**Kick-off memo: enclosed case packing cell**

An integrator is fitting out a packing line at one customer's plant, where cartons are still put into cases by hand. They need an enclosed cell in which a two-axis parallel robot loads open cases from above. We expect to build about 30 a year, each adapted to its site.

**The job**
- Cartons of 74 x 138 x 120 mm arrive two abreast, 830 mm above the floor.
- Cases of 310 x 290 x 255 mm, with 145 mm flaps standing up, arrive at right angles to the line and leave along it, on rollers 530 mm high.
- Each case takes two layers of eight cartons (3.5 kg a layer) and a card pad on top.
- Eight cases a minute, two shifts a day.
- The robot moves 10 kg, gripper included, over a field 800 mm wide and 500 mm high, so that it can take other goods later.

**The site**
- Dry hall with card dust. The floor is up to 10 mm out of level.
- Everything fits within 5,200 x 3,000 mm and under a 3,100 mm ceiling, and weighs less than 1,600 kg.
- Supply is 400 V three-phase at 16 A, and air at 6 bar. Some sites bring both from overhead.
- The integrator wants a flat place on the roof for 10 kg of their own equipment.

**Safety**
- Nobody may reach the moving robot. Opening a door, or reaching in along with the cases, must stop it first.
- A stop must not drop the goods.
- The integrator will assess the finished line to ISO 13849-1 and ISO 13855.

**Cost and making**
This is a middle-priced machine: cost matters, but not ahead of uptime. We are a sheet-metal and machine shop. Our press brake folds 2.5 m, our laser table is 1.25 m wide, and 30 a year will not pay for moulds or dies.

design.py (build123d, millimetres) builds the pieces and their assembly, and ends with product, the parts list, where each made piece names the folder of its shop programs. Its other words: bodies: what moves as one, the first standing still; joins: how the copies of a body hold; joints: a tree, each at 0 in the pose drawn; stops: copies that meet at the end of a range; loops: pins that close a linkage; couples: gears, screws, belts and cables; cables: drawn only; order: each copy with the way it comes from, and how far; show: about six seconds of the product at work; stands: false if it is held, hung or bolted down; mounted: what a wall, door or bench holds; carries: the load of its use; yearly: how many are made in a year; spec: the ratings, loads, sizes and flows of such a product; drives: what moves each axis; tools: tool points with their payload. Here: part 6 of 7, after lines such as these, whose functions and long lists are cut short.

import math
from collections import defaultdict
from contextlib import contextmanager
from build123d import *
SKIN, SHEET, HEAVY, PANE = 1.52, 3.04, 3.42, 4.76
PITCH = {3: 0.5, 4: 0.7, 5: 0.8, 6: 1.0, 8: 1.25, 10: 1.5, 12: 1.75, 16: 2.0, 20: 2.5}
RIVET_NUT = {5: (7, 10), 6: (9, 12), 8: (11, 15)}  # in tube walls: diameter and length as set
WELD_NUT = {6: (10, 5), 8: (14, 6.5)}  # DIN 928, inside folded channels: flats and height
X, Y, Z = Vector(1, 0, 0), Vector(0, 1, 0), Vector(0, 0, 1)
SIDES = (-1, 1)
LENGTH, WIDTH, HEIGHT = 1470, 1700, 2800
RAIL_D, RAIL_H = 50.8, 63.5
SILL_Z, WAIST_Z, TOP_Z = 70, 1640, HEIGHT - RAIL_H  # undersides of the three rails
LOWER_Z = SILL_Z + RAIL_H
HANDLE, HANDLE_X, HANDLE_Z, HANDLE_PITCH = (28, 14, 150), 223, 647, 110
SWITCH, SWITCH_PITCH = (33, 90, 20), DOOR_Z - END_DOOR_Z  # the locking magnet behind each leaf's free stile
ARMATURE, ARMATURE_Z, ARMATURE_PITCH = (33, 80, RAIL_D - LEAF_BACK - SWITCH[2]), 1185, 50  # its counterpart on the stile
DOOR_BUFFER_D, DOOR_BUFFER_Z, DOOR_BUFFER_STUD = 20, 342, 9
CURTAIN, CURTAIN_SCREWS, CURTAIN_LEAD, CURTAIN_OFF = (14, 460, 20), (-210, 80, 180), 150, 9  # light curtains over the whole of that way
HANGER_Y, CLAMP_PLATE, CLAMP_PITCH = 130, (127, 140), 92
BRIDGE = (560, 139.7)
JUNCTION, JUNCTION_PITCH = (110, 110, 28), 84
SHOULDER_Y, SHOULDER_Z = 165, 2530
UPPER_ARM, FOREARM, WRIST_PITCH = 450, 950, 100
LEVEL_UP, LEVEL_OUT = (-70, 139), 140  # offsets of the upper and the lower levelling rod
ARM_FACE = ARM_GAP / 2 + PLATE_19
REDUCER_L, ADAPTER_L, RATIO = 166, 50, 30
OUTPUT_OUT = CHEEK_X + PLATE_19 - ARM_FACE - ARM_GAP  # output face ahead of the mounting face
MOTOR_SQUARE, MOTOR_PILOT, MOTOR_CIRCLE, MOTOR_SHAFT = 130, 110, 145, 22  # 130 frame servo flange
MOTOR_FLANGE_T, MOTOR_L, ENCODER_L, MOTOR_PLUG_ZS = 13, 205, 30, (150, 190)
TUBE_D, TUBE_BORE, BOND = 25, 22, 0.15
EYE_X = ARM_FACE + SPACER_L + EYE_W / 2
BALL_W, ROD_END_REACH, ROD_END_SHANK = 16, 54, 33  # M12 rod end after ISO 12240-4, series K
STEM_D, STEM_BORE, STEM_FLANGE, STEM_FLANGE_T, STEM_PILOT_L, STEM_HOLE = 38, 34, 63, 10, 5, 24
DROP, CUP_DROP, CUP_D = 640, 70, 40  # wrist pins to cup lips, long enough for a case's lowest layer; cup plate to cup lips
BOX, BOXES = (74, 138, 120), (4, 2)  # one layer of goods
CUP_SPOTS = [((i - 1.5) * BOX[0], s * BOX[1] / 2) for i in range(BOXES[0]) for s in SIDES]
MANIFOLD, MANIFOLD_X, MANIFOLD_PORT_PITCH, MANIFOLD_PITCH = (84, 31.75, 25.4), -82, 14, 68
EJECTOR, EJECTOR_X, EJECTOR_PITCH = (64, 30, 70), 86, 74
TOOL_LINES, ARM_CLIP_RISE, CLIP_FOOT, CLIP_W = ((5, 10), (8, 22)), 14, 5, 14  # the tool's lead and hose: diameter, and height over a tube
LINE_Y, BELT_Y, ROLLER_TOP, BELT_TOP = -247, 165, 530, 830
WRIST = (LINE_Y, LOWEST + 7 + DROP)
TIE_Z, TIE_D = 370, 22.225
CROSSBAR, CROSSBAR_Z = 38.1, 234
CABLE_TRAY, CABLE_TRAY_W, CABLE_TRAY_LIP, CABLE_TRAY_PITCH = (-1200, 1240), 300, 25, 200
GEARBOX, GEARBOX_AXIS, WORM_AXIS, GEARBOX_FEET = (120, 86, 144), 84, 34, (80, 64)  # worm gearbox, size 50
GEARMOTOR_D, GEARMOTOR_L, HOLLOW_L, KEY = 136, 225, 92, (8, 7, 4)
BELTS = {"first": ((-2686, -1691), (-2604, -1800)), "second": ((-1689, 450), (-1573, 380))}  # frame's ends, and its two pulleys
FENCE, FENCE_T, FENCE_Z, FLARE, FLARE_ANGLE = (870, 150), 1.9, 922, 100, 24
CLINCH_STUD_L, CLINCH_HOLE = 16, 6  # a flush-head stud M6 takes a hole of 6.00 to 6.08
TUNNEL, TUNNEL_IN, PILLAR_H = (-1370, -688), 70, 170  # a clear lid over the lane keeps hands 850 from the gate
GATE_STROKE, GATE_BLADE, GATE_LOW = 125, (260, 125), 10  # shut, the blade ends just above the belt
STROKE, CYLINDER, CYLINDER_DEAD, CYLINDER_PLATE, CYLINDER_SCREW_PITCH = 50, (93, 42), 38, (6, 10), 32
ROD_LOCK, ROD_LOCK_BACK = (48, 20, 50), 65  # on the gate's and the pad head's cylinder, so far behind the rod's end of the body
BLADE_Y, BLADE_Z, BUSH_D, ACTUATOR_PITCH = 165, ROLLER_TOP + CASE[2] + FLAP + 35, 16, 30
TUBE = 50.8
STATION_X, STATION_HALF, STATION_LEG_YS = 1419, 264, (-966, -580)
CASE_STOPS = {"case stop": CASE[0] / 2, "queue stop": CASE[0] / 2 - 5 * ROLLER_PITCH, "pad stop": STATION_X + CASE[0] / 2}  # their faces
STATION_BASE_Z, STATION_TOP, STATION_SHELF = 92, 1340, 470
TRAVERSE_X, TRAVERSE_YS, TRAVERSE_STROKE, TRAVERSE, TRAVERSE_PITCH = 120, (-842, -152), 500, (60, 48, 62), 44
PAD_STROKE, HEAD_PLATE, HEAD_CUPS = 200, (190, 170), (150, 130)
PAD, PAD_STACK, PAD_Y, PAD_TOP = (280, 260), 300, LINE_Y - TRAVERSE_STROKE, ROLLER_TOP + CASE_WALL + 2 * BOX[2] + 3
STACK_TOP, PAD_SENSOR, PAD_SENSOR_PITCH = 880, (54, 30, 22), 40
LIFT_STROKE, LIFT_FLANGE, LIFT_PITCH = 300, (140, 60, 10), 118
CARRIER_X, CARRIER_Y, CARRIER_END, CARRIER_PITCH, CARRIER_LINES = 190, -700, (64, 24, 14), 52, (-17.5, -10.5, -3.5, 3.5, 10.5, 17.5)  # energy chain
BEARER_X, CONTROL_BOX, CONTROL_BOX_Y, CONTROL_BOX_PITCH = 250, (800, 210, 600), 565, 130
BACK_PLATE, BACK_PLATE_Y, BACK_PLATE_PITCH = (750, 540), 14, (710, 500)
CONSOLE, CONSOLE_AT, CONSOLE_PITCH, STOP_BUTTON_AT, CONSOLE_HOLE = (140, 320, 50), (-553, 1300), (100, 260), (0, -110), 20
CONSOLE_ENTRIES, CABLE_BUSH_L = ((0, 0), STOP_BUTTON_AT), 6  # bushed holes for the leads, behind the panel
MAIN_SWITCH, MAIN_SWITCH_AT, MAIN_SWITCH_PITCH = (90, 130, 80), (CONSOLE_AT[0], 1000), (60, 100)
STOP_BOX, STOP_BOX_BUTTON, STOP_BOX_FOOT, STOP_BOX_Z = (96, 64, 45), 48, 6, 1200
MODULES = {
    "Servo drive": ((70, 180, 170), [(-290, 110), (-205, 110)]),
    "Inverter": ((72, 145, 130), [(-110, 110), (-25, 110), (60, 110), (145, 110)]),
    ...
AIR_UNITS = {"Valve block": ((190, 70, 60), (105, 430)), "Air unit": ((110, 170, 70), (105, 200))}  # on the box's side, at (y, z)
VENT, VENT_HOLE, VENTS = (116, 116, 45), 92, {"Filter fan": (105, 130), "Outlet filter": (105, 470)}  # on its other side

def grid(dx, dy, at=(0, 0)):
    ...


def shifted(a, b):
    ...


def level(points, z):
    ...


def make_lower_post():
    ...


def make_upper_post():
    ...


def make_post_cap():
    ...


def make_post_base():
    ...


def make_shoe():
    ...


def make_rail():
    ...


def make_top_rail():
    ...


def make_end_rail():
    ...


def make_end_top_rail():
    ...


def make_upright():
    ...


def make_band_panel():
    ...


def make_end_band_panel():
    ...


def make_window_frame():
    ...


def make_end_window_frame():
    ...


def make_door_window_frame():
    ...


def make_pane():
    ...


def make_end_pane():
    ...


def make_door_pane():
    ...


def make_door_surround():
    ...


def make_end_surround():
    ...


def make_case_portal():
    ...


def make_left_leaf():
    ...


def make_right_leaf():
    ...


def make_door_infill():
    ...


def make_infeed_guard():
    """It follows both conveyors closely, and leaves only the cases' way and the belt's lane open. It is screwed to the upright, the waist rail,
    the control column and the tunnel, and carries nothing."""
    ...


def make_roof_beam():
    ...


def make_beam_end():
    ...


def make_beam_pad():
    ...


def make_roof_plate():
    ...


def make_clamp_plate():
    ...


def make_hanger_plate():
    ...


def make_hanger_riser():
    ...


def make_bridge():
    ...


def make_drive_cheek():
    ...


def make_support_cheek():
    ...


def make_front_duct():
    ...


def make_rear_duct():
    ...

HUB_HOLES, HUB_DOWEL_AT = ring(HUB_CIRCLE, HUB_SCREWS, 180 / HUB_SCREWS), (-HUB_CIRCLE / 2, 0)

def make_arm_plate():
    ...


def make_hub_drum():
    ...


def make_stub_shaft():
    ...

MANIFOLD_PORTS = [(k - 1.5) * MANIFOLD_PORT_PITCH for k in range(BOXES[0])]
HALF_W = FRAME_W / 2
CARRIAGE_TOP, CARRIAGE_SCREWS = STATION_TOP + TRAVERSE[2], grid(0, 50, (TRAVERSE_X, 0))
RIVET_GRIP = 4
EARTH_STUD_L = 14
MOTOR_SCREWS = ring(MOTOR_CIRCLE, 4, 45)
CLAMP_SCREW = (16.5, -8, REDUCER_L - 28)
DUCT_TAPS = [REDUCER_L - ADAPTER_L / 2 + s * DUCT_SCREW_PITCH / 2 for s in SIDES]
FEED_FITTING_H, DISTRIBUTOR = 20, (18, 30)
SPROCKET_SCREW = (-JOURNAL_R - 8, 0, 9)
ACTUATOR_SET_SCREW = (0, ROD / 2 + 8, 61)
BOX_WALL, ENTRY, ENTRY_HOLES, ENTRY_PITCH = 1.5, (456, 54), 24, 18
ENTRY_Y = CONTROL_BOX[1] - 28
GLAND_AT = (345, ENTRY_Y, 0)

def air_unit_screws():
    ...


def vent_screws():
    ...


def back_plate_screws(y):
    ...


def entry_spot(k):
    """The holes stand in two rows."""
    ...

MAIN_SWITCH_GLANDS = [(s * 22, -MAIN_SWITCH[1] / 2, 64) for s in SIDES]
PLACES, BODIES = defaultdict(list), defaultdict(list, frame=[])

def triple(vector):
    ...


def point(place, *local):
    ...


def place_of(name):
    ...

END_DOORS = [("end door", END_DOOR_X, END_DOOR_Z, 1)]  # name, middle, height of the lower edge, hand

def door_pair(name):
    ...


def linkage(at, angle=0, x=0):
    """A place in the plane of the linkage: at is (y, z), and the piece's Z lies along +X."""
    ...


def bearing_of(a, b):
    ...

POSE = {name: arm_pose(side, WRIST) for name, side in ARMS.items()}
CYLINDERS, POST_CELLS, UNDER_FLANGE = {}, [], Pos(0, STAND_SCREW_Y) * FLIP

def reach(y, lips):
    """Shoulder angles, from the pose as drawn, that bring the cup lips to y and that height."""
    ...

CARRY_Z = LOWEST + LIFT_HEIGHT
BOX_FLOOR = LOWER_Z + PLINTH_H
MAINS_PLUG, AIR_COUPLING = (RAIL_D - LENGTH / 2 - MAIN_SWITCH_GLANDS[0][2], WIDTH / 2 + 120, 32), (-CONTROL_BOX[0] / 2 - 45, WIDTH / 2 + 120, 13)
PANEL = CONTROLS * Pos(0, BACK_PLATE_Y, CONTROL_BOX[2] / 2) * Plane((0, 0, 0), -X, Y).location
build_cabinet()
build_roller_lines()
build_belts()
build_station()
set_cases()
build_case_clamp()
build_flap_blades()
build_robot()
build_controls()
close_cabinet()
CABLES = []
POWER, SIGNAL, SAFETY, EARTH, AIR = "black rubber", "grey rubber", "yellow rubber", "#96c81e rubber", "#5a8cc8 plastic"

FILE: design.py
PLUS, MINUS = "red rubber", "blue rubber"
BOX_TOP, BOX_FRONT = BOX_FLOOR + CONTROL_BOX[2], CONTROL_BOX_Y + ENTRY_Y
LANES, POST_LANES, UPPER_HOLES, LOWER_HOLES, VALVE_PORTS = (iter(range(count)) for count in (76, 6, ENTRY_HOLES - 4, 2 * ENTRY_HOLES, 20))
POST_LANE, ROOF_LANE_Z, WAIST_LANE = (LENGTH / 2 - 62, WIDTH / 2 - 62), TOP_Z - 30, RAIL_D + 8
OVER_BUFFER = SHOULDER_Z + LEVEL_UP[1] + 40


def cable(d, finish, *stops):
    """A run through corners, bent at 3.5 diameters. A corner is a point on the frame, or (body, point)."""
    stops = [(stop[0], Vector(stop[1])) if isinstance(tuple(stop)[0], str) else ("frame", Vector(stop)) for stop in stops]
    stops = [stop for stop, before in zip(stops, [None, *stops]) if not before or (stop[1] - before[1]).length > 0.1]
    legs = [b[1] - a[1] for a, b in zip(stops, stops[1:])]
    through = [[stops[0][0], triple(stops[0][1]), triple(legs[0].normalized())]]
    room = [leg.length * (0.95 if k in (0, len(legs) - 1) else 0.49) for k, leg in enumerate(legs)]
    for k, ((body, corner), before, after) in enumerate(zip(stops[1:], legs, legs[1:])):
        back = min(3.5 * d * math.tan(math.radians(before.get_angle(after)) / 2) + d / 2, *room[k:k + 2])
        through += [[body, triple(corner + leg.normalized() * s * back), triple(leg.normalized())] for leg, s in ((before, -1), (after, 1))]
    CABLES.append({"d": d, "finish": finish, "through": through + [[stops[-1][0], triple(stops[-1][1]), triple(legs[-1].normalized())]]})


def on(copy_name, *local):
    """A point of a copy, given in its piece's axes."""
    return Vector(point(place_of(copy_name), *local))


def terminal(unit, dx=0, end=0):
    """The terminal row on a unit's front, or the one on its top (1) or bottom (-1)."""
    _, height, depth = {**MODULES, **AIR_UNITS}[unit.rpartition("-")[0]][0]
    return on(unit, dx, end * height / 2, depth - 25) if end else on(unit, dx, height / 2 - 20, depth)


def leaving(unit, dx, hole, end):
    """From a terminal out through a hole of the entry in the control box's roof (1) or floor (-1); with no hole, through the gland."""
    start, wall = terminal(unit, dx), BOX_TOP if end > 0 else BOX_FLOOR
    x, y = shifted(GLAND_AT if hole is None else entry_spot(hole), (0, CONTROL_BOX_Y))
    if unit.startswith("Servo"):
        start = terminal(unit, dx, 1)
        return [start, start + 20 * Z, (x, y, wall - 18), (x, y, wall + 40)]
    turn = Vector(start.X, y, start.Z)
    return [start, turn, turn + end * 85 * Z, (x, y, wall - end * 35), (x, y, wall + end * 40)]


def under_rollers(d, start, *tail):
    """Over the lip of the cable tray, down into a lane of one of its three layers, and out again to the first point of tail."""
    start, rise, floor = Vector(start), Vector(tail[0]), CROSSBAR_Z + CROSSBAR / 2
    k, layer = divmod(next(LANES), 3)
    lane, low, z = LINE_Y + CABLE_TRAY_W / 2 - 15 - 11 * k, floor + 5 + 8 * layer + d / 2, floor + CABLE_TRAY_LIP + 8
    turn = rise.X + math.copysign(150, start.X - rise.X) * (abs(rise.Y - lane) < 60)
    ramp = math.copysign(90, turn - start.X)
    dip = [(start.X + ramp, lane, low), (turn - ramp, lane, low)] * (abs(turn - start.X) > 270)
    along = [(start.X, lane, z), *dip, (turn, lane, z)] * (abs(turn - start.X) > 8 * d)
    return [(start.X, start.Y, z), *along, (rise.X, rise.Y, z), *tail]


def field_cable(d, finish, unit, dx, *tail):
    *inside, out = leaving(unit, dx, next(LOWER_HOLES), -1)
    cable(d, finish, *inside, *under_rollers(d, out, *tail))


def hose(*tail):
    """From the next port of the valve block."""
    k = next(VALVE_PORTS)
    start = terminal("Valve block-1", 8 * (k - 11))
    out = start - (40 + 7 * k) * X
    cable(6, AIR, start, out, *under_rollers(6, out, *tail))


def over_the_roof(start, y):
    """Up inside the rear outfeed post, and along the top of the outfeed wall to y."""
    start, lane = Vector(start), next(POST_LANES)
    x, rear, low = POST_LANE[0] - 12 * (lane % 3), POST_LANE[1] - 12 * (lane // 3), BOX_TOP + 150 + 12 * lane
    return [(start.X, start.Y, low), (x, rear, low), (x, rear, ROOF_LANE_Z - 12 * (lane // 3)), (x, y, ROOF_LANE_Z - 12 * (lane // 3))]


def down_the_arm(rise, boss_x):
    """From the rear bridge through the clips to the tool, with a loop beside each joint's axis."""
    x, beside, behind = ARM_FACE + ARM_CLIP_RISE + rise, EYE_X + TUBE_D / 2 + rise, WRIST[0] + STEM_D / 2 + rise
    shoulder, elbow, wrist, _ = POSE["rear"]
    arm, forearm = linkage(shoulder, bearing_of(shoulder, elbow)), linkage(elbow, bearing_of(elbow, wrist))
    port, edge = on("Ejector-2", boss_x, 0, EJECTOR[2] + 10), HANGER_Y + BRIDGE[1] / 2 + 80
    return [(-x, edge, OVER_BUFFER), (-x, edge + 20, SHOULDER_Z + 40), ("rear arm", point(arm, 130, 0, -x)), ("rear arm", point(arm, UPPER_ARM - 130, 0, -x)),
            ("rear arm", point(arm, UPPER_ARM - 40, 0, -x - 70)), ("rear forearm", point(forearm, 40, 0, -x - 70)), ("rear forearm", point(forearm, 130, 0, -beside)),
            ("rear forearm", point(forearm, FOREARM - 130, 0, -beside)), ("rear forearm", point(forearm, FOREARM - 40, 0, -x - 70)),
            ("platform", (-x - 70, wrist[0], wrist[1] - 50)), ("platform", (0, behind, wrist[1] - 180)),
            ("platform", (0, behind, port.Z + 150)), ("platform", port + 60 * Z), ("platform", port)]


def wire_control_box():
    def link(d, finish, a, b):
        """a and b are (unit, dx); the wire runs in the gap between the two rows."""
        ends = [terminal(unit, dx, 1 if terminal(unit).Z < PANEL.position.Z else -1) for unit, dx in (a, b)]
        gap = PANEL.position.Z - 35 + len(CABLES) % 4 * 8
        cable(d, finish, ends[0], *[(end.X, end.Y, gap) for end in ends], ends[1])

    def phases(d, a, b):
        """Three single cores: 3.6 across for 2.5 mm2, 3 for 1.5 mm2."""
        for shift in (-5, 0, 5):
            link(d, POWER, *[(unit, dx + shift) for unit, dx in (a, b)])

    feed, load = (on("Main switch-1", x, y - 22, z) for x, y, z in MAIN_SWITCH_GLANDS)
    *inside, out = leaving("Isolator-1", -35, None, -1)
    floor = MAINS_PLUG[2]
    cable(12, POWER, feed, (feed.X, feed.Y, floor), MAINS_PLUG)
    cable(12, POWER, *inside, (*out[:2], floor), (out[0], load.Y, floor), (load.X, load.Y, floor), load)
    for a, b in ((("Isolator-1", 0), ("Mains filter-1", -12)), (("Mains filter-1", 12), ("Contactor-1", -6)), (("Contactor-1", 12), ("Contactor-2", -6)),
                 (("Contactor-2", 12), ("Drive breakers-1", -42)), (("Isolator-1", 30), ("Power supply-1", -20))):
        phases(3.6, a, b)
    link(5, EARTH, ("Isolator-1", -20), ("Earth bar-1", 0))
    for s, finish in zip(SIDES, (MINUS, PLUS)):
        start, fan = terminal("Power supply-1", 4 * s), on("Filter fan-1", 4 * s, 0, VENT[2] - 3)
        out = start + (25 + 4 * s) * Y
        cable(2, finish, start, out, (fan.X - 120, out.Y, fan.Z), fan - 70 * X, fan)
    for unit in ("Servo drive-1", "Servo drive-2", *(f"Inverter-{k}" for k in range(1, 5))):
        phases(3, ("Drive breakers-1", -15 if unit.startswith("Servo") else 30), (unit, -25))
        link(3, EARTH, ("Earth bar-1", 6), (unit, -13))
        link(4, SIGNAL, ("Controller-1", 40), (unit, -5))
    for k in (1, 2):
        link(6, POWER, (f"Servo drive-{k}", 22), ("Braking resistor-1", 20 * k - 30))
        link(4, SAFETY, ("Safety relay-1", -26), (f"Contactor-{k}", -17))
        link(4, SAFETY, ("Safety relay-1", -16), (f"Servo drive-{k}", 12))
        link(3, SIGNAL, ("Power supply-1", 0), (f"Servo drive-{k}", 30))
    for unit in ("Safety relay-1", "Controller-1"):
        link(3, SIGNAL, ("Power supply-1", 20), (unit, 16))
    for dx, unit in ((-6, ("Braking resistor-1", 0)), (4, ("Controller-1", -40)), (26, ("Lift driver-1", 5))):
        link(4, SAFETY, ("Safety relay-1", dx), unit)
    link(4, SIGNAL, ("Controller-1", 28), ("Lift driver-1", -5))

def wire_robot():
    for k, holes_used in ((1, (ENTRY_HOLES - 1, ENTRY_HOLES - 2)), (2, (ENTRY_HOLES - 3, ENTRY_HOLES - 4))):
        for hole, d, dx, plug in zip(holes_used, (9, 7), (22, 4), MOTOR_PLUG_ZS):
            end, inside = on(f"Servo housing-{k}", 0, -MOTOR_SQUARE / 2 - 24, plug), leaving(f"Servo drive-{k}", dx, hole, 1)
            *roof, (x, y, z) = over_the_roof(inside[-1], end.Y)
            cable(d, POWER if d > 8 else SIGNAL, *inside, *roof, (x, y, z), (x, y, end.Z - 12 * d), (end.X, y, end.Z - 12 * d), end)
    inside = leaving("Controller-1", -50, next(UPPER_HOLES), 1)
    ports = {(k, i, j): on(f"Junction box-{k}", i * (JUNCTION[0] / 2 + 10), 25 * j, JUNCTION[2] / 2) for k in (1, 2) for i in SIDES for j in SIDES}
    out = ports[1, 1, 1] + 70 * X
    cable(7, SIGNAL, *inside, *over_the_roof(inside[-1], 0), (out.X, 0, OVER_BUFFER), out, ports[1, 1, 1])
    cable(6, SIGNAL, ports[1, -1, 1], ports[1, -1, 1] - 30 * X, ports[2, -1, -1] - 30 * X, ports[2, -1, -1])
    (lead, lead_rise), (bore, hose_rise) = TOOL_LINES
    out = ports[2, -1, 1] - 30 * X
    cable(lead, SIGNAL, ports[2, -1, 1], out, (out.X, out.Y + 30, OVER_BUFFER), *down_the_arm(lead_rise, 18))
    start = terminal("Air unit-1", 30)
    cable(bore, AIR, start, start - 180 * X, *over_the_roof(start - 180 * X, HANGER_Y + 230), (-84, HANGER_Y + 230, OVER_BUFFER), *down_the_arm(hose_rise, 0))
    port, feed = on("Ejector-2", -18, 0, EJECTOR[2] + 10), on("Manifold-1", 0, 0, MANIFOLD[2] + FEED_FITTING_H)
    cable(8, AIR, *[("platform", p) for p in (port, port + 45 * Z, (0, WRIST[0] - 45, port.Z + 45), (feed.X, feed.Y, port.Z + 45), feed)])
    for (x, y), port_x in zip(CUP_SPOTS, [p for p in MANIFOLD_PORTS for _ in SIDES]):
        side = math.copysign(1, y)
        port, cup = on("Manifold-1", port_x, side * (MANIFOLD[1] / 2 + 14), MANIFOLD[2] / 2), on("Cup plate-1", x, y, 34)
        out = port + side * 72 * Y
        cable(4, AIR, *[("platform", p) for p in (port, out, out + 55 * Z, (cup.X, cup.Y, out.Z + 55), cup)])


def wire_guards():
    x, y = LENGTH / 2 - WAIST_LANE, WIDTH / 2 - WAIST_LANE
    for k, (*_, hand) in enumerate([*door_pair("front"), *door_pair("rear"), *END_DOORS], 1):
        inside, z = leaving("Safety relay-1", 6 * k - 18, next(UPPER_HOLES), 1), WAIST_Z + 8 * k
        steps = ((50, RAIL_D - WAIST_LANE - 20), (50, SWITCH[2] / 2), (SWITCH[0] / 2, SWITCH[2] / 2))
        out, *last = (on(f"Door switch-{k}", hand * side, 0, depth) for side, depth in steps)
        corners = [(x - 30, y, z), (x - 30, -y + 20, z)][:2 if k < 3 else int(k == 5)]
        cable(5, SAFETY, *inside, (*inside[-1][:2], z), *corners, (out.X, out.Y, z), out, *last)
    console = [(7, SIGNAL, "Controller-1", on("Operator panel-1", 0, 3, CABLE_BUSH_L)), (5, SAFETY, "Safety relay-1", on("Operator panel-1", 0, -4, CABLE_BUSH_L))]
    for k, (d, finish, unit, end) in enumerate([*console, (5, SAFETY, "Safety relay-1", on("Stop button-2", 0, 0, -20))]):
        inside = leaving(unit, 12 + 5 * k, next(UPPER_HOLES), 1)
        cable(d, finish, *inside, (*inside[-1][:2], end.Z), (end.X + 150, end.Y, end.Z), end)
    inside, end, z = leaving("Safety relay-1", -22, next(UPPER_HOLES), 1), on("Stop button-3", 0, 0, -20), WAIST_Z - 60
    cable(5, SAFETY, *inside, (*inside[-1][:2], z), (30 - x, BOX_FRONT, z), (30 - x, end.Y, z), (30 - x, end.Y, end.Z), end)
    for k in range(1, 5):
        inside, z = leaving("Safety relay-1", 8 * k - 20, next(UPPER_HOLES), 1), WAIST_Z - 60 - 8 * k
        end = on(f"Light curtain-{k}", 0, CURTAIN_LEAD, CURTAIN[2] / (2 if k < 3 else 1)) + (k < 3) * CURTAIN[0] / 2 * X
        lane = math.copysign(x - 30, end.X)
        cable(5, SAFETY, *inside, (*inside[-1][:2], z), (lane, BOX_FRONT, z), (lane, end.Y, z), (lane, end.Y, end.Z), end)


def wire_earth():
    """A lead from the earth bar to a stud on the cabinet, each conveyor and the pad station; a strap from each duct to its motor's earth."""
    frame, *others = (on(f"Earth stud-{k + 1}", 0, 0, EARTH_STUD_L) for k in range(len(PLACES["Earth stud"])))
    for k, end in enumerate(stud for stud in others if stud.Z < WAIST_Z):
        field_cable(5, EARTH, "Earth bar-1", 3 * k - 6, end)
    for k, start in enumerate((stud for stud in others if stud.Z > WAIST_Z), 1):
        plug = on(f"Servo housing-{k}", 0, -MOTOR_SQUARE / 2 - 12, MOTOR_PLUG_ZS[0])
        cable(4, EARTH, start, (start.X, start.Y, plug.Z), plug + math.copysign(14, start.Y) * Y)
    *inside, out = leaving("Earth bar-1", 8, next(LOWER_HOLES), -1)
    cable(5, EARTH, *inside, (*out[:2], frame.Z + 60), (out[0], frame.Y, frame.Z + 60), frame + 60 * Z, frame)


def ports_of(cylinder, stroke=STROKE, out=0):
    return [on(cylinder, 0, -CYLINDER[1] / 2 - 10 - out, z) for z in (12, stroke + CYLINDER_DEAD - 20)]


def lock_port(cylinder, stroke):
    """The last stretch of the hose that holds a rod lock open."""
    return [on(cylinder, 0, -CYLINDER[1] / 2 - ROD_LOCK[1] - 10 - out, stroke + CYLINDER_DEAD - ROD_LOCK_BACK) for out in (45, 0)]


def reed_lead(cylinder, side=1):
    """The last stretch of the twin lead to a cylinder's two reed switches."""
    return [on(cylinder, side * (CYLINDER[0] / 2 + out), 0, 40) for out in (30, 0)]


def wire_pad_station():
    left, rear = STATION_X - STATION_HALF + 32, STATION_LEG_YS[1] + 32
    top = STATION_TOP + 70

    def riser(k):
        return Vector(left + 7 * k, rear, top + 9 * k)

    def to_head(k, drop, *tail):
        """Up beside the shelf, round the energy chain's loop, across the traverse and down to the point drop."""
        fixed, moving = (on(f"Carrier end-{n}", CARRIER_LINES[k], 0, CARRIER_END[2] / 2) for n in (1, 2))
        entry, loop, leave = fixed - (28 + 7 * k) * Y, moving + 75 * Y, moving - (45 + 8 * k) * Y
        over = [(drop.X, leave.Y, leave.Z)] * (abs(drop.Y - leave.Y) > 50) + [(drop.X, drop.Y, leave.Z)]
        way = [("pad traverse", p) for p in ((loop.X, loop.Y, fixed.Z), loop, leave, *over, drop)]
        return [(STATION_X + STATION_HALF - 33, entry.Y - 45, entry.Z + 15), entry, *way, *tail]

    for k, (port, out) in enumerate(zip(ports_of("Head cylinder-1", PAD_STROKE), ports_of("Head cylinder-1", PAD_STROKE, 30))):
        hose(*to_head(k, out - (60 + 8 * k) * X, ("pad traverse", out), ("pad traverse", port)))
    beside, (out, end) = out, lock_port("Head cylinder-1", PAD_STROKE)
    drop = Vector(out.X - 86, beside.Y, out.Z)  # it comes down beside those two, clear of the cross tube over the magazine
    hose(*to_head(5, drop, ("pad traverse", out), ("pad traverse", end)))
    out, end = reed_lead("Head cylinder-1")
    field_cable(4, SIGNAL, "Controller-1", 50, *to_head(2, out, ("pad traverse", end)))
    end = on("Traverse-1", -15, -TRAVERSE_STROKE / 2 - 85, 45)
    field_cable(4, SIGNAL, "Controller-1", 50, riser(0), (left, end.Y, top), end - 60 * X, end)
    for k, s in enumerate(SIDES, 2):
        port = on("Traverse-1", -15, s * (TRAVERSE_STROKE / 2 + 65), 30)
        beyond = port.Y + s * 60  # outside the sweep of the head's lines
        hose(riser(k), (riser(k).X, beyond, riser(k).Z), (port.X - 40, beyond, port.Z), port - 40 * X, port)
    for k, boss_x in ((3, 0), (4, 18)):
        port = on("Ejector-1", boss_x, 0, EJECTOR[2] + 10)
        tail = to_head(k, Vector(port.X - 95, port.Y - 10, STATION_TOP - 60), ("pad head", port + 70 * Z - 75 * X), ("pad head", port + 40 * Z), ("pad head", port))
        if boss_x:
            field_cable(5, SIGNAL, "Controller-1", 55, *tail)
        else:
            start = terminal("Air unit-1", 0)
            cable(6, AIR, start, start - 60 * X, *under_rollers(6, start - 60 * X, *tail))
    port, feed = on("Ejector-1", -18, 0, EJECTOR[2] + 10), on("Distributor-1", 0, 0, DISTRIBUTOR[1])
    up = port + 28 * Z  # from here it goes round the corner of the cylinder's body, which the head rises against
    cable(6, AIR, *[("pad head", p) for p in (port, up, (feed.X, up.Y, up.Z), (feed.X, feed.Y, up.Z), feed)])
    for x, y in grid(*HEAD_CUPS):
        side, cup = math.copysign(1, y), on("Head plate-1", x, y, 34)
        port = on("Distributor-1", 0, side * DISTRIBUTOR[0] / 2, 8 if x > 0 else 20)
        out = [port + side * 19 * Y] + [Vector(cup.X, port.Y + side * 19, port.Z)] * (x > 0)
        cable(4, AIR, *[("pad head", p) for p in (port, *out, (out[-1].X, out[-1].Y, cup.Z + 35), cup + 35 * Z, cup)])
    port, shelf = ports_of("Pad lift-1", LIFT_STROKE)[1], STATION_SHELF - TUBE - 12
    field_cable(6, POWER, "Lift driver-1", 0, (port.X - 70, rear, shelf), (port.X - 70, port.Y - 45, shelf), port - 45 * Y, port)
    end = on("Pad sensor-1", -PAD_SENSOR[0] / 2, 0, PAD_SENSOR[2] / 2)
    field_cable(4, SIGNAL, "Controller-1", 35, (end.X, rear, end.Z), end)
    end = on("Pad sensor-2", -PAD_SENSOR[0] / 2, 0, PAD_SENSOR[2] / 2)
    field_cable(4, SIGNAL, "Controller-1", 40, (end.X - 30, rear, end.Z), end - 30 * X, end)
    end = on("Pad sensor-3", PAD_SENSOR[0] / 2, 0, PAD_SENSOR[2] / 2)
    field_cable(4, SIGNAL, "Controller-1", 45, (end.X, rear, end.Z), end)
    end, out = (on("Stop button-1", 0, 0, -depth) for depth in (20, STOP_BOX[2] + PANE + TUBE + 25))
    field_cable(5, SAFETY, "Safety relay-1", -26, out, end)
    for k in (1, 2):
        end = on(f"Door catch-{k}", 0, 8, 7)
        corner = (STATION_X + STATION_HALF - 45, STATION_LEG_YS[0] + 36 + 18 * k, end.Z)
        field_cable(4, SAFETY, "Safety relay-1", 20 * k - 30, (corner[0], rear, shelf), (*corner[:2], shelf), corner, end)


def wire_conveyors():
    for k in range(1, 5):
        end, out = (on(f"Gearmotor-{k}", -GEARBOX[0] / 2 - dx, 0, WORM_AXIS + 84) for dx in (130, GEARMOTOR_L + 70))
        field_cable(7, POWER, f"Inverter-{5 - k}", 0, out, end)
    for k, cell in enumerate(POST_CELLS):
        field_cable(4, SIGNAL, "Controller-1", 12 * k - 12, on(cell, 0, 0, 75), on(cell, 0, 0, 55))
    for k in range(len(PLACES["Muting cell"])):
        out, end = (on(f"Muting cell-{k + 1}", 0, 0, z) for z in (75, 55))
        low = Vector(out.X, out.Y, TIE_Z)
        field_cable(4, SIGNAL, "Safety relay-1", 4 * k - 14, low + 60 * X, low, out, end)
    out, end = lock_port(CYLINDERS["gate"], GATE_STROKE)
    hose((out.X + 30, BELT_Y + HALF_W + 30, out.Z), out + 30 * X, end)
    cells = [on(cell, 0, 0, 55) for cell in (f"Photocell-{k + 1}" for k in range(len(PLACES["Photocell"]))) if cell not in POST_CELLS]
    behind = BELT_Y + HALF_W + 30
    field_cable(4, SIGNAL, "Controller-1", -35, (BELTS["second"][0][1] + 40, cells[0].Y, cells[0].Z), cells[0])
    field_cable(4, SIGNAL, "Controller-1", -20, (cells[1].X, behind, cells[1].Z + 30), cells[1] + 30 * Z, cells[1])
    field_cable(4, SIGNAL, "Controller-1", -5, cells[2] - 30 * Y, cells[2])
    for stop in CASE_STOPS:
        out, end = reed_lead(CYLINDERS[stop], -1)
        field_cable(4, SIGNAL, "Controller-1", -45, out + 80 * X, out, end)
    out, end = reed_lead(CYLINDERS["gate"], -1)
    field_cable(4, SIGNAL, "Controller-1", -40, (out.X + 80, behind, out.Z), out + 80 * X, out, end)
    field_cable(4, SIGNAL, "Controller-1", -30, *reed_lead(CYLINDERS["case clamp"], -1))
    for unit in (1, 2):
        end = on(f"Rotary actuator-{unit}", 0, 21, 30)
        field_cable(4, SIGNAL, "Controller-1", -25, (end.X + 60 + 8 * unit, LINE_Y - HALF_W - 30, end.Z + 30), end + 30 * Z, end)
    for k in (0, 1):
        for stop in CASE_STOPS:
            hose(ports_of(CYLINDERS[stop], out=75 + 10 * k)[k], ports_of(CYLINDERS[stop])[k])
        out = ports_of(CYLINDERS["gate"], GATE_STROKE, 45 + 10 * k)[k]
        hose((out.X, behind, out.Z), out, ports_of(CYLINDERS["gate"], GATE_STROKE)[k])
        out = ports_of(CYLINDERS["case clamp"], out=45)[k]
        hose(out + 90 * X, out, ports_of(CYLINDERS["case clamp"])[k])
        for unit in (1, 2):
            port = on(f"Rotary actuator-{unit}", 12 * unit - 18, 21, 10 + 30 * k + 6 * unit)
            hose((port.X + 20, LINE_Y - HALF_W - 30, port.Z + 45), port + 45 * Z, port)
    for source, dx, unit, at in (("Controller-1", 10, "Valve block-1", 86), ("Controller-1", 25, "Air unit-1", -40),
                                 ("Safety relay-1", 20, "Valve block-1", 79), ("Safety relay-1", 26, "Valve block-1", 72)):
        *inside, out = leaving(source, dx, next(LOWER_HOLES), -1)
        end = terminal(unit, at)
        below = level([out[:2], (out[0], CONTROL_BOX_Y - 20), (end.X - 35, CONTROL_BOX_Y - 20), (end.X - 35, end.Y)], LOWER_Z + 20)
        cable(6, SAFETY if source.startswith("Safety") else SIGNAL, *inside, *below, end - 35 * X, end)
    a, b = terminal("Air unit-1", 30, 1), terminal("Valve block-1", 30, -1)
    cable(10, AIR, a, b)
    inlet = terminal("Air unit-1", 0, -1)
    cable(12, AIR, inlet, (inlet.X, inlet.Y, AIR_COUPLING[2]), AIR_COUPLING)


wire_control_box()
wire_robot()
wire_guards()
wire_pad_station()
wire_conveyors()
wire_earth()

# ================================================================ product
S235, DC01, C45, CRMO, AL, SS, PC = "mild steel S235", "steel DC01", "steel C45", "alloy steel 42CrMo4", "aluminium 6061-T6", "stainless steel 304", "PC"
GREY, LIGHT, DARK, BLACK = "#9aabad paint", "#b9c4c4 paint", "#55666e paint", "black paint"
GLASS, ANODISED, BLACKENED, ZINC, STAINLESS = "clear", "aluminium", "blackened steel", "zinc steel", "stainless steel"
SERVO = "AC servo motor 1.5 kW 400 V, 130 frame, 4.8 N m, with 24 V brake of 12 N m and 17-bit multi-turn safety encoder"
REDUCER = "planetary reducer 30:1, two stages, flange output on tapered rollers, 3 arcmin"
BEARING_UNIT = "flange bearing unit UCF205 with clamp collar"
ROD_END = "rod end M12, male, ISO 12240-4"
WELD_HINGE = "weld-on steel hinge 48 with 120 degree stop"
CUP = "bellows suction cup 40 on a sprung M12 stem"
S355, CARD = "structural steel S355", "#6e2c08 paint"
ROLLER = "conveyor roller 50 with ball bearings, spring-loaded hexagon axle and double sprocket 08B"
STEP_ROLLER = "conveyor roller 50 with ball bearings, spring-loaded hexagon axle and sprockets 08B of 14 and 10 teeth"
NOSE_BAR = "rolling nose bar 16 x 384, roller segments on ball bearings in a steel carrier"
GEARMOTOR = "geared motor 0.37 kW 400 V, worm 20:1, size 50, hollow shaft 25"
GUIDED_SHORT = "guided air cylinder 25 x 50 with cushions and reed switches"
GUIDED_GATE = "guided air cylinder 25 x 125 with spring-applied rod lock, cushions and reed switches"
GUIDED_LONG = "guided air cylinder 25 x 200 with spring-applied rod lock, cushions and reed switches"
LIFT = "guided electric linear actuator 24 V 30 W, stroke 300, self-locking"
ROTARY = "rotary air actuator 90 degrees, 3 N m, hollow shaft, with reed switches"
RODLESS = "guided rodless air cylinder 25 x 500 with cushions and reed switches"
GUARD_HINGE = "screw-on steel hinge 48 with 120 degree stop"
ENCLOSURE = "steel enclosure 800 x 600 x 210 with lid, earth stud and rubber cable entry"


def made(name, material, finish):
    return {"folder": name.lower().replace(" ", "_"), "material": material, "finish": finish}


def bought(name, finish, grams, threads=None, **more):
    return {"bought": name, "finish": finish, "grams": grams, **({"threads": threads} if threads else {}), **more}


def female(d, points, out, depth):
    return [{"male": False, "d": d, "pitch": PITCH[d], "from": triple(p), "to": triple(Vector(p) - out * depth)} for p in points]


def male(d, start, end):
    return [{"male": True, "d": d, "pitch": PITCH[d], "from": [0, 0, start], "to": [0, 0, end]}]


def plate_taps(stroke):
    return female(6, level(grid(CYLINDER_SCREW_PITCH, 0), stroke + CYLINDER_DEAD + sum(CYLINDER_PLATE)), Z, CYLINDER_PLATE[1])


CYLINDER_TAPS = female(8, level(grid(CYLINDER_SCREW_PITCH, 0), 0), -Z, 15)
MADE = {
    "Lower post": (S235, GREY),
    "Upper post": (S235, GREY),
    "Post cap": (S235, GREY),
    "Post base": (S235, GREY),
    "Shoe": (S235, GREY),
    "Rail": (S235, GREY),
    "Top rail": (S235, GREY),
    "End rail": (S235, GREY),
    "End top rail": (S235, GREY),
    "Upright": (S235, GREY),
    "Band panel": (DC01, GREY),
    "End band panel": (DC01, GREY),
    "Window frame": (S235, BLACK),
    "End window frame": (S235, BLACK),
    "Door window frame": (S235, BLACK),
    "Pane": (PC, GLASS),
    "End pane": (PC, GLASS),
    "Door pane": (PC, GLASS),
    "Door surround": (DC01, GREY),
    "End surround": (DC01, GREY),
    "Case portal": (DC01, GREY),
    "Left leaf": (DC01, GREY),
    "Right leaf": (DC01, GREY),
    "Door infill": (DC01, GREY),
    "Infeed guard": (PC, GLASS),
    "Roof beam": (S235, LIGHT),
    "Beam end": (S235, LIGHT),
    "Beam pad": (S235, GREY),
    "Roof plate": (S235, LIGHT),
    "Clamp plate": (S235, LIGHT),
    "Hanger plate": (S235, LIGHT),
    "Hanger riser": (S235, LIGHT),
    "Bridge": (S235, LIGHT),
    "Drive cheek": (S235, LIGHT),
    "Support cheek": (S235, LIGHT),
    "Front duct": (DC01, LIGHT),
    "Rear duct": (DC01, LIGHT),
    "Arm plate": (AL, ANODISED),
    "Hub drum": (AL, ANODISED),
    "Stub shaft": (C45, BLACKENED),
    "Arm stay": (AL, ANODISED),
    "Pivot pin": (CRMO, BLACKENED),
    "Pivot sleeve": (C45, BLACKENED),
    "Pivot spacer": (C45, BLACKENED),
    "Crank sleeve": (C45, BLACKENED),
    "Crank ring": (C45, BLACKENED),
    "Ball spacer": (C45, BLACKENED),
    "Level anchor": (C45, BLACKENED),
    "Forearm end": (AL, ANODISED),
    "Right crank": (AL, ANODISED),
    "Left crank": (AL, ANODISED),
    "Rod insert": (AL, ANODISED),
    "Upper rod": (AL, ANODISED),
    "Lower rod": (S355, ZINC),
    "Platform plate": (AL, ANODISED),
    "Platform block": (AL, ANODISED),
    "Stem flange": (AL, ANODISED),
    "Cup plate": (AL, ANODISED),
    "Manifold": (AL, ANODISED),
    "Cable post": (S235, GREY),
    "Bearer": (S235, GREY),
    "Short near channel": (S235, GREY),
    "Short far channel": (S235, GREY),
    "Long near channel": (S235, GREY),
    "Long far channel": (S235, GREY),
    "Cross tie": (S235, ZINC),
    "Lug": (S235, GREY),
    "Gusset": (S235, DARK),
    "Stand leg": (S235, DARK),
    "Tall leg": (S235, GREY),
    "Leg slide": (S235, DARK),
    "Foot plate": (S235, DARK),
    "Crossbar": (S235, DARK),
    "Tray": (S235, ZINC),
    "Sprocket shaft": (C45, BLACKENED),
    "Guide post": (AL, BLACK),
    "Fence post": (AL, ANODISED),
    "Guide rod": (SS, STAINLESS),
    "Short rod": (SS, STAINLESS),
    "Long rail": (SS, BLACK),
    "Short rail": (SS, BLACK),
    "Corner rail": (SS, BLACK),
    "First near frame": (S235, GREY),
    "First far frame": (S235, GREY),
    "Second near frame": (S235, GREY),
    "Second far frame": (S235, GREY),
    "First bed": (SS, STAINLESS),
    "Second bed": (SS, STAINLESS),
    "Belt prop": (S235, ZINC),
    "Pulley shell": (S235, ZINC),
    "Pulley disc": (S235, ZINC),
    "Tail shaft": (S355, ZINC),
    "Head shaft": (S355, ZINC),
    "Torque bracket": (S235, ZINC),
    "Fence": (SS, STAINLESS),
    "Fence pad": (SS, STAINLESS),
    "Product stop": (SS, STAINLESS),
    "Gate bracket": (S235, LIGHT),
    "Stop blade": (S235, ZINC),
    "Clamp bracket": (S235, LIGHT),
    "Pusher": (AL, ANODISED),
    "Gallows": (AL, ANODISED),
    "Blade shaft": (SS, STAINLESS),
    "Flap blade": (SS, STAINLESS),
    "Station base": (S235, LIGHT),
    "Station top": (S235, LIGHT),
    "Station leg": (S235, LIGHT),
    "Catch leg": (S235, LIGHT),
    "Station cross": (S235, LIGHT),
    "Foot pad": (S235, LIGHT),
    "Hood side": (PC, GLASS),
    "Hood end": (PC, GLASS),
    "Hood lid": (PC, GLASS),
    "Front guard door": (PC, GLASS),
    "Side guard door": (PC, GLASS),
    "Magazine base": (S235, DARK),
    "Pad guide": (S235, DARK),
    "Pad table": (AL, ANODISED),
    "Head bracket": (S235, LIGHT),
    "Head plate": (AL, ANODISED),
    "Back plate": (AL, "aluminium"),
    "Nut bar": (S235, ZINC),
    "Buffer pin": (C45, BLACKENED),
    "Short chain guard": (DC01, GREY),
    "Spur chain guard": (DC01, GREY),
    "Long chain guard": (DC01, GREY),
    "Short chain cover": (DC01, GREY),
    "Long chain cover": (DC01, GREY),
    "Chain cap": (DC01, GREY),
    "Case anvil": (SS, STAINLESS),
    "Plinth": (S235, GREY),
    "Sprocket spacer": (C45, BLACKENED),
    "Jamb": (S235, GREY),
    "Panel shim": (SS, STAINLESS),
    "Beam shim": (SS, STAINLESS),
    "Portal pane": (PC, GLASS),
    "Infeed skirt": (PC, GLASS),
    "Tunnel lid": (PC, GLASS),
    "Shoulder tie": (S235, BLACKENED),
    "Nip bar": (S235, GREY),
    "Sensor post": (S235, GREY),
    "Middle rod": (SS, STAINLESS),
    "Infeed rail": (SS, BLACK),
    "Jack block": (S235, GREY),
    "Bearing nut bar": (S235, ZINC),
    "Gate blade": (S235, ZINC),
    "Left flap blade": (SS, STAINLESS),
    "Carrier shelf": (S235, LIGHT),
    "Leaf stile": (S235, GREY),
    "Leaf rail": (S235, GREY),
    "Lock bar": (S235, GREY),
    "Stop bar": (S235, GREY),
    "Button upright": (S235, GREY),
    "Control column": (DC01, GREY),
    "Entry hood": (S235, GREY),
    "Entry side": (S235, GREY),
    "Muting bracket": (S235, GREY),
    "Muting spacer": (S235, GREY),
    "Belly pan": (DC01, GREY),
    "Drum guard": (DC01, GREY),
    "Last fence": (SS, STAINLESS),
    "Pane leg": (S235, LIGHT),
    "Station pane": (PC, GLASS),
    "Low front pane": (PC, GLASS),
    "High front pane": (PC, GLASS),
    "Low side pane": (PC, GLASS),
    "High side pane": (PC, GLASS),
    "Spur near channel": (S235, GREY),
    "Spur far channel": (S235, GREY),
    "Spur chain cover": (DC01, GREY),
    "Spur rail": (SS, BLACK),
    "Stop cover": (S235, ZINC),
    "Stop cover back": (S235, ZINC),
    "Supply lug": (S235, GREY),
}
BOUGHT = {
    "Jack stud": {"bought": "ROD M20x100"},
    "Dowel 8x24": {"bought": "ISO2338 8x24"},
    "Dowel 6x16": {"bought": "ISO2338 6x16"},
    "Washer M16": {"bought": "ISO7089 M16"},
    "Bearing outer ring": {"bought": "BEARING 6004"},
    "Bearing inner ring": {"bought": "BEARING 6004"},
    "Hinge pin half": bought(WELD_HINGE, BLACK, 35, material=S235),
    "Hinge eye half": bought(WELD_HINGE, BLACK, 25, material=S235),
    "Door handle": bought("recessed door pull 150", "black plastic", 50, female(5, level(grid(0, HANDLE_PITCH), 0), -Z, 11)),
    "Door switch": bought("coded two-channel door interlock switch with 500 N locking magnet, steel case, 24 V 0.3 A", "black paint", 350,
                          female(6, level(grid(0, SWITCH_PITCH), 0), -Z, 15)),
    "Door armature": bought("coded armature plate for the door's locking magnet", ZINC, 200, female(5, level(grid(0, ARMATURE_PITCH), 0), -Z, ARMATURE[2])),
    "Door buffer": bought("rubber door buffer 20 x 30 on a steel stud M6", "black rubber", 18, male(6, 0, -DOOR_BUFFER_STUD)),
    "Muting cell": bought("through-beam muting photocell M12x1, sender or receiver, 24 V 20 mA", "chrome", 25, [{**male(12, 0, 45)[0], "pitch": 1}]),
    "Junction box": bought("M12 sensor junction box, 4 ports, 24 V", "#1414c8 plastic", 250),
    "Reducer housing": bought(REDUCER, "#6ed21e paint", 8500, female(8, level(MOTOR_SCREWS, REDUCER_L), Z, 20)
                                  + [t for s in SIDES for t in female(6, [(s * MOTOR_SQUARE / 2, 0, z) for z in DUCT_TAPS], s * X, 12)]),
    "Reducer output": bought(REDUCER, "steel", 3000, female(8, level(HUB_HOLES, -OUTPUT_OUT), -Z, 23)),
    "Reducer input": bought(REDUCER, "steel", 850, female(6, [(CLAMP_SCREW[0], 1, CLAMP_SCREW[2])], -Y, 17)),
    "Servo housing": bought(SERVO, "#6c8490 paint", 7800),
    "Servo shaft": bought(SERVO, "steel", 2200),
    "Flange bearing": bought(BEARING_UNIT, "#3c7a1e paint", 620),
    "Bearing insert": bought(BEARING_UNIT, "steel", 180),
    "Buffer ring": bought("polyurethane buffer ring 63.5 x 28.6 x 25, 80 Shore A", "dark grey plastic", 75),
    "Rod end": bought(ROD_END, "zinc steel", 65, [{"male": True, "d": 12, "pitch": PITCH[12], "from": [ROD_END_REACH - ROD_END_SHANK, 0, 0], "to": [ROD_END_REACH, 0, 0]}]),
    "Rod end ball": bought(ROD_END, "steel", 25),
    "Forearm tube": bought("carbon fibre tube 25 x 22, cut to length", "black plastic", 150),
    "Stem tube": bought("carbon fibre tube 38 x 34, cut to length", "black plastic", 175),
    "Cup stem": bought(CUP, "brass", 60, male(12, 22, 0)),
    "Cup": bought(CUP, "#d2401e rubber", 15, material="silicone"),
    "Air fitting": bought("push-in fitting M5, tube 4", "chrome", 5, male(5, 0, -4.5)),
    "Ejector": bought("vacuum ejector with normally open supply valve, blow-off valve, check valve and vacuum switch, 24 V 2 W", "black plastic", 280),
    "Washer M12": {"bought": "ISO7089 M12"},
    "Sensor nut": {"bought": "ISO4035 M12x1"},
    "Roller": bought(ROLLER, "#dfe4e6 paint", 1100),
    "Roller axle": bought(ROLLER, ZINC, 390),
    "Chain loop": bought("roller chain 08B, 28 links", BLACKENED, 240),
    "Step roller": bought(STEP_ROLLER, "#dfe4e6 paint", 1050),
    "Step roller axle": bought(STEP_ROLLER, ZINC, 390),
    "Step loop": bought("roller chain 08B, 26 links", BLACKENED, 225),
    "Nose bar": bought(NOSE_BAR, STAINLESS, 2300),
    "Nose roller": bought(NOSE_BAR, STAINLESS, 550),
    "Drive chain": bought("roller chain 08B, 38 links", BLACKENED, 330),
    "First belt": bought("PU conveyor belt 380 x 1.5 for nose bars, spliced to length", "#b4c88c rubber", 1450, material="TPU"),
    "Second belt": bought("PU conveyor belt 380 x 1.5 for nose bars, long, spliced to length", "#b4c88c rubber", 3000, material="TPU"),
    "Gearmotor": bought(GEARMOTOR, "#46508c paint", 9500, female(8, level(grid(*GEARBOX_FEET), 0), -Z, 16)),
    "Gearmotor output": bought(GEARMOTOR, "steel", 800),
    "Sprocket": bought("sprocket 08B, 14 teeth, keyed bore 25", BLACKENED, 200, female(6, [(-21, 0, SPROCKET_SCREW[2])], -X, 8.5)),
    "Long key": bought("parallel key DIN 6885 A 8 x 7 x 70", "steel", 30),
    "Short key": bought("parallel key DIN 6885 A 8 x 7 x 18", "steel", 7),
    "Cylinder": bought(GUIDED_SHORT, ANODISED, 850, CYLINDER_TAPS),
    "Cylinder slide": bought(GUIDED_SHORT, "steel", 650, plate_taps(STROKE)),
    "Gate cylinder": bought(GUIDED_GATE, ANODISED, 1700, CYLINDER_TAPS),
    "Gate cylinder slide": bought(GUIDED_GATE, "steel", 950, plate_taps(GATE_STROKE)),
    "Head cylinder": bought(GUIDED_LONG, ANODISED, 2300, CYLINDER_TAPS),
    "Head cylinder slide": bought(GUIDED_LONG, "steel", 1250, plate_taps(PAD_STROKE)),
    "Pad lift": bought(LIFT, ANODISED, 3100, CYLINDER_TAPS),
    "Pad lift slide": bought(LIFT, "steel", 1700, plate_taps(LIFT_STROKE)),
    "Rotary actuator": bought(ROTARY, ANODISED, 230, female(5, level(grid(ACTUATOR_PITCH, 0), 0), -Z, 12)),
    "Rotary output": bought(ROTARY, "steel", 140, female(6, [(0, 15, ACTUATOR_SET_SCREW[2])], Y, 8.6)),
    "Bush": bought("flanged sintered bronze bush 12.7 x 16", "brass", 9),
    "Photocell": bought("diffuse photocell M12x1, 24 V 20 mA", "chrome", 25, [{**male(12, 0, 45)[0], "pitch": 1}]),
    "Traverse": bought(RODLESS, ANODISED, 2600),
    "Traverse carriage": bought(RODLESS, ANODISED, 400, female(6, [(0, y, TRAVERSE[2]) for _, y in CARRIAGE_SCREWS], Z, 12)),
    "Levelling foot": bought("levelling foot 85, M16", "black plastic", 330, male(16, 115, 26)),
    "Guard hinge pin half": bought(GUARD_HINGE, BLACK, 75),
    "Guard hinge eye half": bought(GUARD_HINGE, BLACK, 45),
    "Door catch": bought("magnetic door catch with coded safety sensor, 24 V 20 mA", "black plastic", 30),
    "Control box": bought(ENCLOSURE, LIGHT, 12800, female(6, back_plate_screws(BACK_PLATE_Y), Y, 12) + female(5, air_unit_screws(), -X, 10)
                          + female(5, vent_screws(), X, 10) + [{**female(20, [GLAND_AT], -Z, 9)[0], "pitch": 1.5}]),
    "Control box lid": bought(ENCLOSURE, LIGHT, 7400),
    "Cable entry": bought(ENCLOSURE, "black rubber", 120),
    "Servo drive": bought("servo drive 400 V 1.5 kW, 5.4 A rated, 17 A peak, with safe torque off, safe position and 24 V brake output", "dark grey plastic", 2200),
    "Inverter": bought("inverter 400 V 0.4 kW, 1.5 A, with safe torque off", "dark grey plastic", 1100),
    "Braking resistor": bought("twin braking resistor 100 ohm 200 W with thermal switch", "aluminium", 600),
    "Isolator": bought("main isolator with three-pole breakers, 400 V 16 A", "light grey plastic", 700),
    "Mains filter": bought("three-phase mains filter 400 V 16 A", "zinc steel", 900),
    "Contactor": bought("safety contactor 400 V 18 A, 24 V coil", "light grey plastic", 350),
    "Power supply": bought("power supply 400 V to 24 V 10 A, fused", "aluminium", 900),
    "Drive breakers": bought("two three-pole circuit breakers 400 V, 13 A and 10 A", "light grey plastic", 700),
    "Lift driver": bought("reversing DC motor driver 24 V 5 A with current limit", "dark grey plastic", 130),
    "Safety relay": bought("configurable two-channel safety relay 24 V with cross-beam muting, position monitor, delayed contacts of 6 A and manual reset", "yellow plastic", 550),
    "Controller": bought("motion PLC 24 V with EtherCAT, 48 inputs and 32 outputs", "dark grey plastic", 600),
    "Earth bar": bought("brass earth bar with sixteen terminals", "brass", 250),
    "Valve block": bought("valve terminal with two-channel soft-start dump valve, nine 5/2 valves on regulator plates, two pressure ports and a separate coil supply, 24 V 12 W",
                          "light grey plastic", 1600),
    "Air unit": bought("air filter and regulator G1/2 with lockable shut-off valve, branch block and pressure switch, 24 V 0.5 W", "light grey plastic", 1000),
    "Operator panel": bought("touch panel 24 V 10 W with reset key", "dark grey plastic", 1800, female(6, level(grid(*CONSOLE_PITCH), 0), -Z, 12)
                                + [{"male": False, "d": 22, "pitch": 1.5, "from": [*STOP_BUTTON_AT, CONSOLE[2]], "to": [*STOP_BUTTON_AT, CONSOLE[2] - 24]}]),
    "Stop button": bought("emergency stop button 22, two channels, 24 V", "red plastic", 50,
                          [{"male": True, "d": 22, "pitch": 1.5, "from": [0, 0, 0], "to": [0, 0, -20]}]),
    "Stop box": bought("housing for one 22 mm button", "yellow plastic", 120,
                       [{"male": False, "d": 22, "pitch": 1.5, "from": [STOP_BOX_BUTTON, 0, STOP_BOX[2]], "to": [STOP_BOX_BUTTON, 0, STOP_BOX[2] - 24]}]),
    "Main switch": bought("enclosed three-pole main switch 400 V 25 A, lockable, with two cable glands", "light grey plastic", 450,
                          female(6, level(grid(*MAIN_SWITCH_PITCH), 0), -Z, 12)),
    "Cable tray": bought("perforated galvanised cable tray 300 x 25, 8 ft length", ZINC, 8600),
    "Carrier end": bought("end bracket with strain relief, of an energy chain 10 x 45, R 28, 700 long", "black plastic", 25),
    "Pillar M6x170": bought("hexagon spacer M6 x 170, male and female", ZINC, 110, male(6, 0, -12) + female(6, [(0, 0, PILLAR_H)], Z, 14)),
    "Clinch stud M6": bought("self-clinching flush-head stud M6 x 16, hardened stainless, for stainless sheet", STAINLESS, 4, male(6, -FENCE_T, -CLINCH_STUD_L)),
    "Wide washer M12": bought("large plain washer M12, 37 x 13 x 3", ZINC, 22),
    "Cable bush": bought("push-in nylon cable bush for a 20 mm hole", "black plastic", 1),
    "Edge strip": bought("rubber edge strip for 3 mm sheet, 260 long", "black rubber", 10),
    "Cable gland": bought("cable gland M20x1.5 with strain relief", "light grey plastic", 10, [{**male(20, 0, -9)[0], "pitch": 1.5}]),
    "Washer M6": {"bought": "ISO7089 M6"},
    "Mains plug": bought("CEE plug 400 V 16 A, three phases and earth", "red plastic", 200),
    "Washer M5": {"bought": "ISO7089 M5"},
    "Rivet nut M5": bought("steel rivet nut M5, thin head", ZINC, 1.3, female(5, [(0, 0, -RIVET_GRIP)], Z, RIVET_NUT[5][1] - RIVET_GRIP)),
    "Rivet nut M6": bought("steel rivet nut M6, thin head", ZINC, 3, female(6, [(0, 0, -RIVET_GRIP)], Z, RIVET_NUT[6][1] - RIVET_GRIP)),
    "Rivet nut M8": bought("steel rivet nut M8, thin head", ZINC, 5, female(8, [(0, 0, -RIVET_GRIP)], Z, RIVET_NUT[8][1] - RIVET_GRIP)),
    "Tube cap": bought("ribbed insert with a thin head for square tube 50.8 x 3", "light grey plastic", 9),
    "Weld nut M6": bought("square weld nut DIN 928 M6", GREY, 3, female(6, [(0, 0, 0)], -Z, WELD_NUT[6][1]), material=S235),
    "Weld nut M8": bought("square weld nut DIN 928 M8", GREY, 7, female(8, [(0, 0, 0)], -Z, WELD_NUT[8][1]), material=S235),
    "Earth stud": bought("weld-on earth stud M6 with ring lug and nut", "steel", 7, material=S235),
    "Arm clip": bought("stand-off cable clip for two lines", "black plastic", 15),
    "Forearm clip": bought("cable clip for tube 25, two lines", "black plastic", 10),
    "Stem clip": bought("cable clip for tube 38, two lines", "black plastic", 14),
    "Feed fitting": bought("push-in fitting M8, tube 8", "chrome", 12, male(8, 0, -6)),
    "Distributor": bought("push-in distributor, tube 6 to four of 4, on an M5 stud", "chrome", 25, male(5, 0, -8)),
    "Clamp pad": bought("self-adhesive foam pad 70 x 50 x 8", "black rubber", 3, material="foam"),
    "Striker": bought("self-adhesive coded striker for the door catch", "black plastic", 5),
    "Light curtain": bought("safety light curtain 460, sender or receiver, 24 V 0.1 A", "yellow paint", 220, female(5, [(0, y, 0) for y in CURTAIN_SCREWS], -Z, 10)),
    "Filter fan": bought("filter fan 24 V 6 W, 55 m3/h", "light grey plastic", 400),
    "Outlet filter": bought("outlet filter 92", "light grey plastic", 150),
    "Air coupling": bought("air coupling G1/2, hose 12", "brass", 90),
    "Open case": bought("corrugated case, flaps up", CARD, 350, material="card", prop=True),
    "Spread case": bought("corrugated case, flaps spread", CARD, 350, material="card", prop=True),
    "Pad sensor": bought("diffuse photocell in a block housing, 24 V 20 mA", "#c81e46 plastic", 40),
    "Layer of boxes": bought("eight boxes of goods", "white plastic", 3500, material="card", prop=True),
    "Pad": bought("corrugated pad", "#a8640f paint", 45, material="card", prop=True),
    "Pad stack": bought("stack of corrugated pads", "#a8640f paint", 4500, material="card", prop=True),
    "Bolt M8x16": {"bought": "ISO4017 M8x16"},
    "Bolt M8x20": {"bought": "ISO4017 M8x20"},
    "Bolt M8x25": {"bought": "ISO4017 M8x25"},
    "Bolt M10x30": {"bought": "ISO4017 M10x30"},
    "Bolt M10x70": {"bought": "ISO4017 M10x70"},
    "Bolt M12x70": {"bought": "ISO4017 M12x70"},
    "Bolt M12x80": {"bought": "ISO4017 M12x80", "finish": BLACKENED},
    "Bolt M12x120": {"bought": "ISO4017 M12x120"},
    "Bolt M12x280": bought("hexagon bolt M12 x 280, class 8.8, plain shank", ZINC, 260, male(12, -231, -280)),
    "Button screw M5x10": {"bought": "ISO7380 M5x10"},
    "Button screw M5x12": {"bought": "ISO7380 M5x12"},
    "Button screw M5x14": {"bought": "ISO7380 M5x14"},
    "Button screw M5x16": {"bought": "ISO7380 M5x16"},
    "Button screw M5x20": {"bought": "ISO7380 M5x20"},
    "Button screw M5x25": {"bought": "ISO7380 M5x25"},
    "Button screw M5x30": {"bought": "ISO7380 M5x30"},
    "Button screw M6x12": {"bought": "ISO7380 M6x12"},
    "Button screw M6x16": {"bought": "ISO7380 M6x16"},
    "Button screw M6x20": {"bought": "ISO7380 M6x20"},
    "Button screw M8x16": {"bought": "ISO7380 M8x16"},
    "Cap screw M3x25": {"bought": "ISO4762 M3x25"},
    "Cap screw M5x30": {"bought": "ISO4762 M5x30"},
    "Cap screw M5x35": {"bought": "ISO4762 M5x35"},
    "Cap screw M6x12": {"bought": "ISO4762 M6x12"},
    "Cap screw M6x16": {"bought": "ISO4762 M6x16"},
    "Cap screw M6x20": {"bought": "ISO4762 M6x20"},
    "Cap screw M6x25": {"bought": "ISO4762 M6x25"},
    "Cap screw M6x30": {"bought": "ISO4762 M6x30"},
    "Cap screw M6x40": {"bought": "ISO4762 M6x40"},
    "Cap screw M8x16": {"bought": "ISO4762 M8x16"},
    "Cap screw M8x30": {"bought": "ISO4762 M8x30"},
    "Cap screw M8x35": {"bought": "ISO4762 M8x35"},
    "Cap screw M8x40": {"bought": "ISO4762 M8x40"},

    "Cap screw M8x180": {"bought": "ISO4762 M8x180"},
    "Cap screw M10x30": {"bought": "ISO4762 M10x30"},
    "Cap screw M12x25": {"bought": "ISO4762 M12x25", "finish": BLACKENED},
    "Flat screw M6x16": {"bought": "ISO10642 M6x16"},
    "Lock nut M5": {"bought": "ISO7040 M5"},
    "Lock nut M6": {"bought": "ISO7040 M6"},
    "Lock nut M12": {"bought": "ISO7040 M12"},
    "Lock nut M16": {"bought": "ISO7040 M16"},
    "Nut M8": {"bought": "ISO4032 M8"},
    "Nut M10": {"bought": "ISO4032 M10"},
    "Nut M20": {"bought": "ISO4032 M20"},
    "Set screw M6x8": {"bought": "ISO4026 M6x8"},
    "Set screw M8x8": {"bought": "ISO4026 M8x8"},
    "Set screw M8x16": {"bought": "ISO4026 M8x16"},
    "Thin nut M12": {"bought": "ISO4035 M12"},
    "Thin nut M16": {"bought": "ISO4035 M16"},
    "Thin nut M20": {"bought": "ISO4035 M20"},
}


def robot_moves(start, end, steps, seconds, **others):
    """A straight stroke of the cups from start to end, each (y, height); other axes reach their values with it."""
    moves = []
    for k in range(1, steps + 1):
        share = k / steps
        move = reach(*(a + share * (b - a) for a, b in zip(start, end)))
        move.update({name.replace("_", " "): round(a + share * (b - a), 1) for name, (a, b) in others.items()})
        moves.append({"move": move, "seconds": round(seconds / steps, 3), "steady": True})
    return moves


IN_CASE, OVER_CASE, OVER_BELT, ON_BELT = (LINE_Y, WRIST[1] - DROP), (LINE_Y, CARRY_Z), (BELT_Y, CARRY_Z), (BELT_Y, BELT_TOP + BOX[2] + 1)
SHOW = [
    *robot_moves(IN_CASE, OVER_CASE, 8, 0.9, pad_head=(0, -PAD_STROKE), first_belt_drive=(0, 240), second_belt_drive=(0, 360)),
    {"move": {"gate": GATE_STROKE, "case clamp": -STROKE, "front blades": 90, "rear blades": 90}, "seconds": 0.5},
    *robot_moves(OVER_CASE, OVER_BELT, 4, 0.7, pad_traverse=(0, -TRAVERSE_STROKE), case_stop=(0, -STROKE), queue_stop=(0, -STROKE), pad_stop=(0, -STROKE)),
    *robot_moves(OVER_BELT, ON_BELT, 8, 0.7, pad_head=(-PAD_STROKE, PAD_TOP - STACK_TOP), line_drive=(0, 420), spur_drive=(0, -420)),
    *robot_moves(ON_BELT, OVER_BELT, 8, 0.7, pad_head=(PAD_TOP - STACK_TOP, -PAD_STROKE), line_drive=(420, 840), spur_drive=(-420, -840)),
    *robot_moves(OVER_BELT, OVER_CASE, 4, 0.7, pad_traverse=(-TRAVERSE_STROKE, 0), case_stop=(-STROKE, 0), queue_stop=(-STROKE, 0), pad_stop=(-STROKE, 0)),
    {"move": {"gate": 0, "case clamp": 0, "front blades": 0, "rear blades": 0}, "seconds": 0.5},
    *robot_moves(OVER_CASE, IN_CASE, 8, 1.0, pad_head=(-PAD_STROKE, 0), first_belt_drive=(240, 480), second_belt_drive=(360, 720)),
]


def copies(piece, shape):
    return [shape.moved(place) for place in PLACES[piece]]


if __name__ == "__main__":
    assembly = Compound(children=[
        *copies("Lower post", make_lower_post()),  # Lower post
        *copies("Upper post", make_upper_post()),  # Upper post
        *copies("Post cap", make_post_cap()),  # Post cap
        *copies("Post base", make_post_base()),  # Post base
        *copies("Shoe", make_shoe()),  # Shoe
        *copies("Rail", make_rail()),  # Rail
        *copies("Top rail", make_top_rail()),  # Top rail
        *copies("End rail", make_end_rail()),  # End rail
        *copies("End top rail", make_end_top_rail()),  # End top rail
        *copies("Upright", make_upright()),  # Upright
        *copies("Band panel", make_band_panel()),  # Band panel
        *copies("End band panel", make_end_band_panel()),  # End band panel
        *copies("Window frame", make_window_frame()),  # Window frame
        *copies("End window frame", make_end_window_frame()),  # End window frame
        *copies("Door window frame", make_door_window_frame()),  # Door window frame
        *copies("Pane", make_pane()),  # Pane
        *copies("End pane", make_end_pane()),  # End pane
        *copies("Door pane", make_door_pane()),  # Door pane
        *copies("Door surround", make_door_surround()),  # Door surround
        *copies("End surround", make_end_surround()),  # End surround
        *copies("Case portal", make_case_portal()),  # Case portal
        *copies("Left leaf", make_left_leaf()),  # Left leaf
        *copies("Right leaf", make_right_leaf()),  # Right leaf
        *copies("Door infill", make_door_infill()),  # Door infill
        *copies("Infeed guard", make_infeed_guard()),  # Infeed guard
        *copies("Roof beam", make_roof_beam()),  # Roof beam
        *copies("Beam end", make_beam_end()),  # Beam end
        *copies("Beam pad", make_beam_pad()),  # Beam pad
        *copies("Roof plate", make_roof_plate()),  # Roof plate
        *copies("Clamp plate", make_clamp_plate()),  # Clamp plate
        *copies("Hanger plate", make_hanger_plate()),  # Hanger plate
        *copies("Hanger riser", make_hanger_riser()),  # Hanger riser
        *copies("Bridge", make_bridge()),  # Bridge
        *copies("Drive cheek", make_drive_cheek()),  # Drive cheek
        *copies("Support cheek", make_support_cheek()),  # Support cheek
        *copies("Front duct", make_front_duct()),  # Front duct
        *copies("Rear duct", make_rear_duct()),  # Rear duct
        *copies("Arm plate", make_arm_plate()),  # Arm plate
        *copies("Hub drum", make_hub_drum()),  # Hub drum
        *copies("Stub shaft", make_stub_shaft()),  # Stub shaft
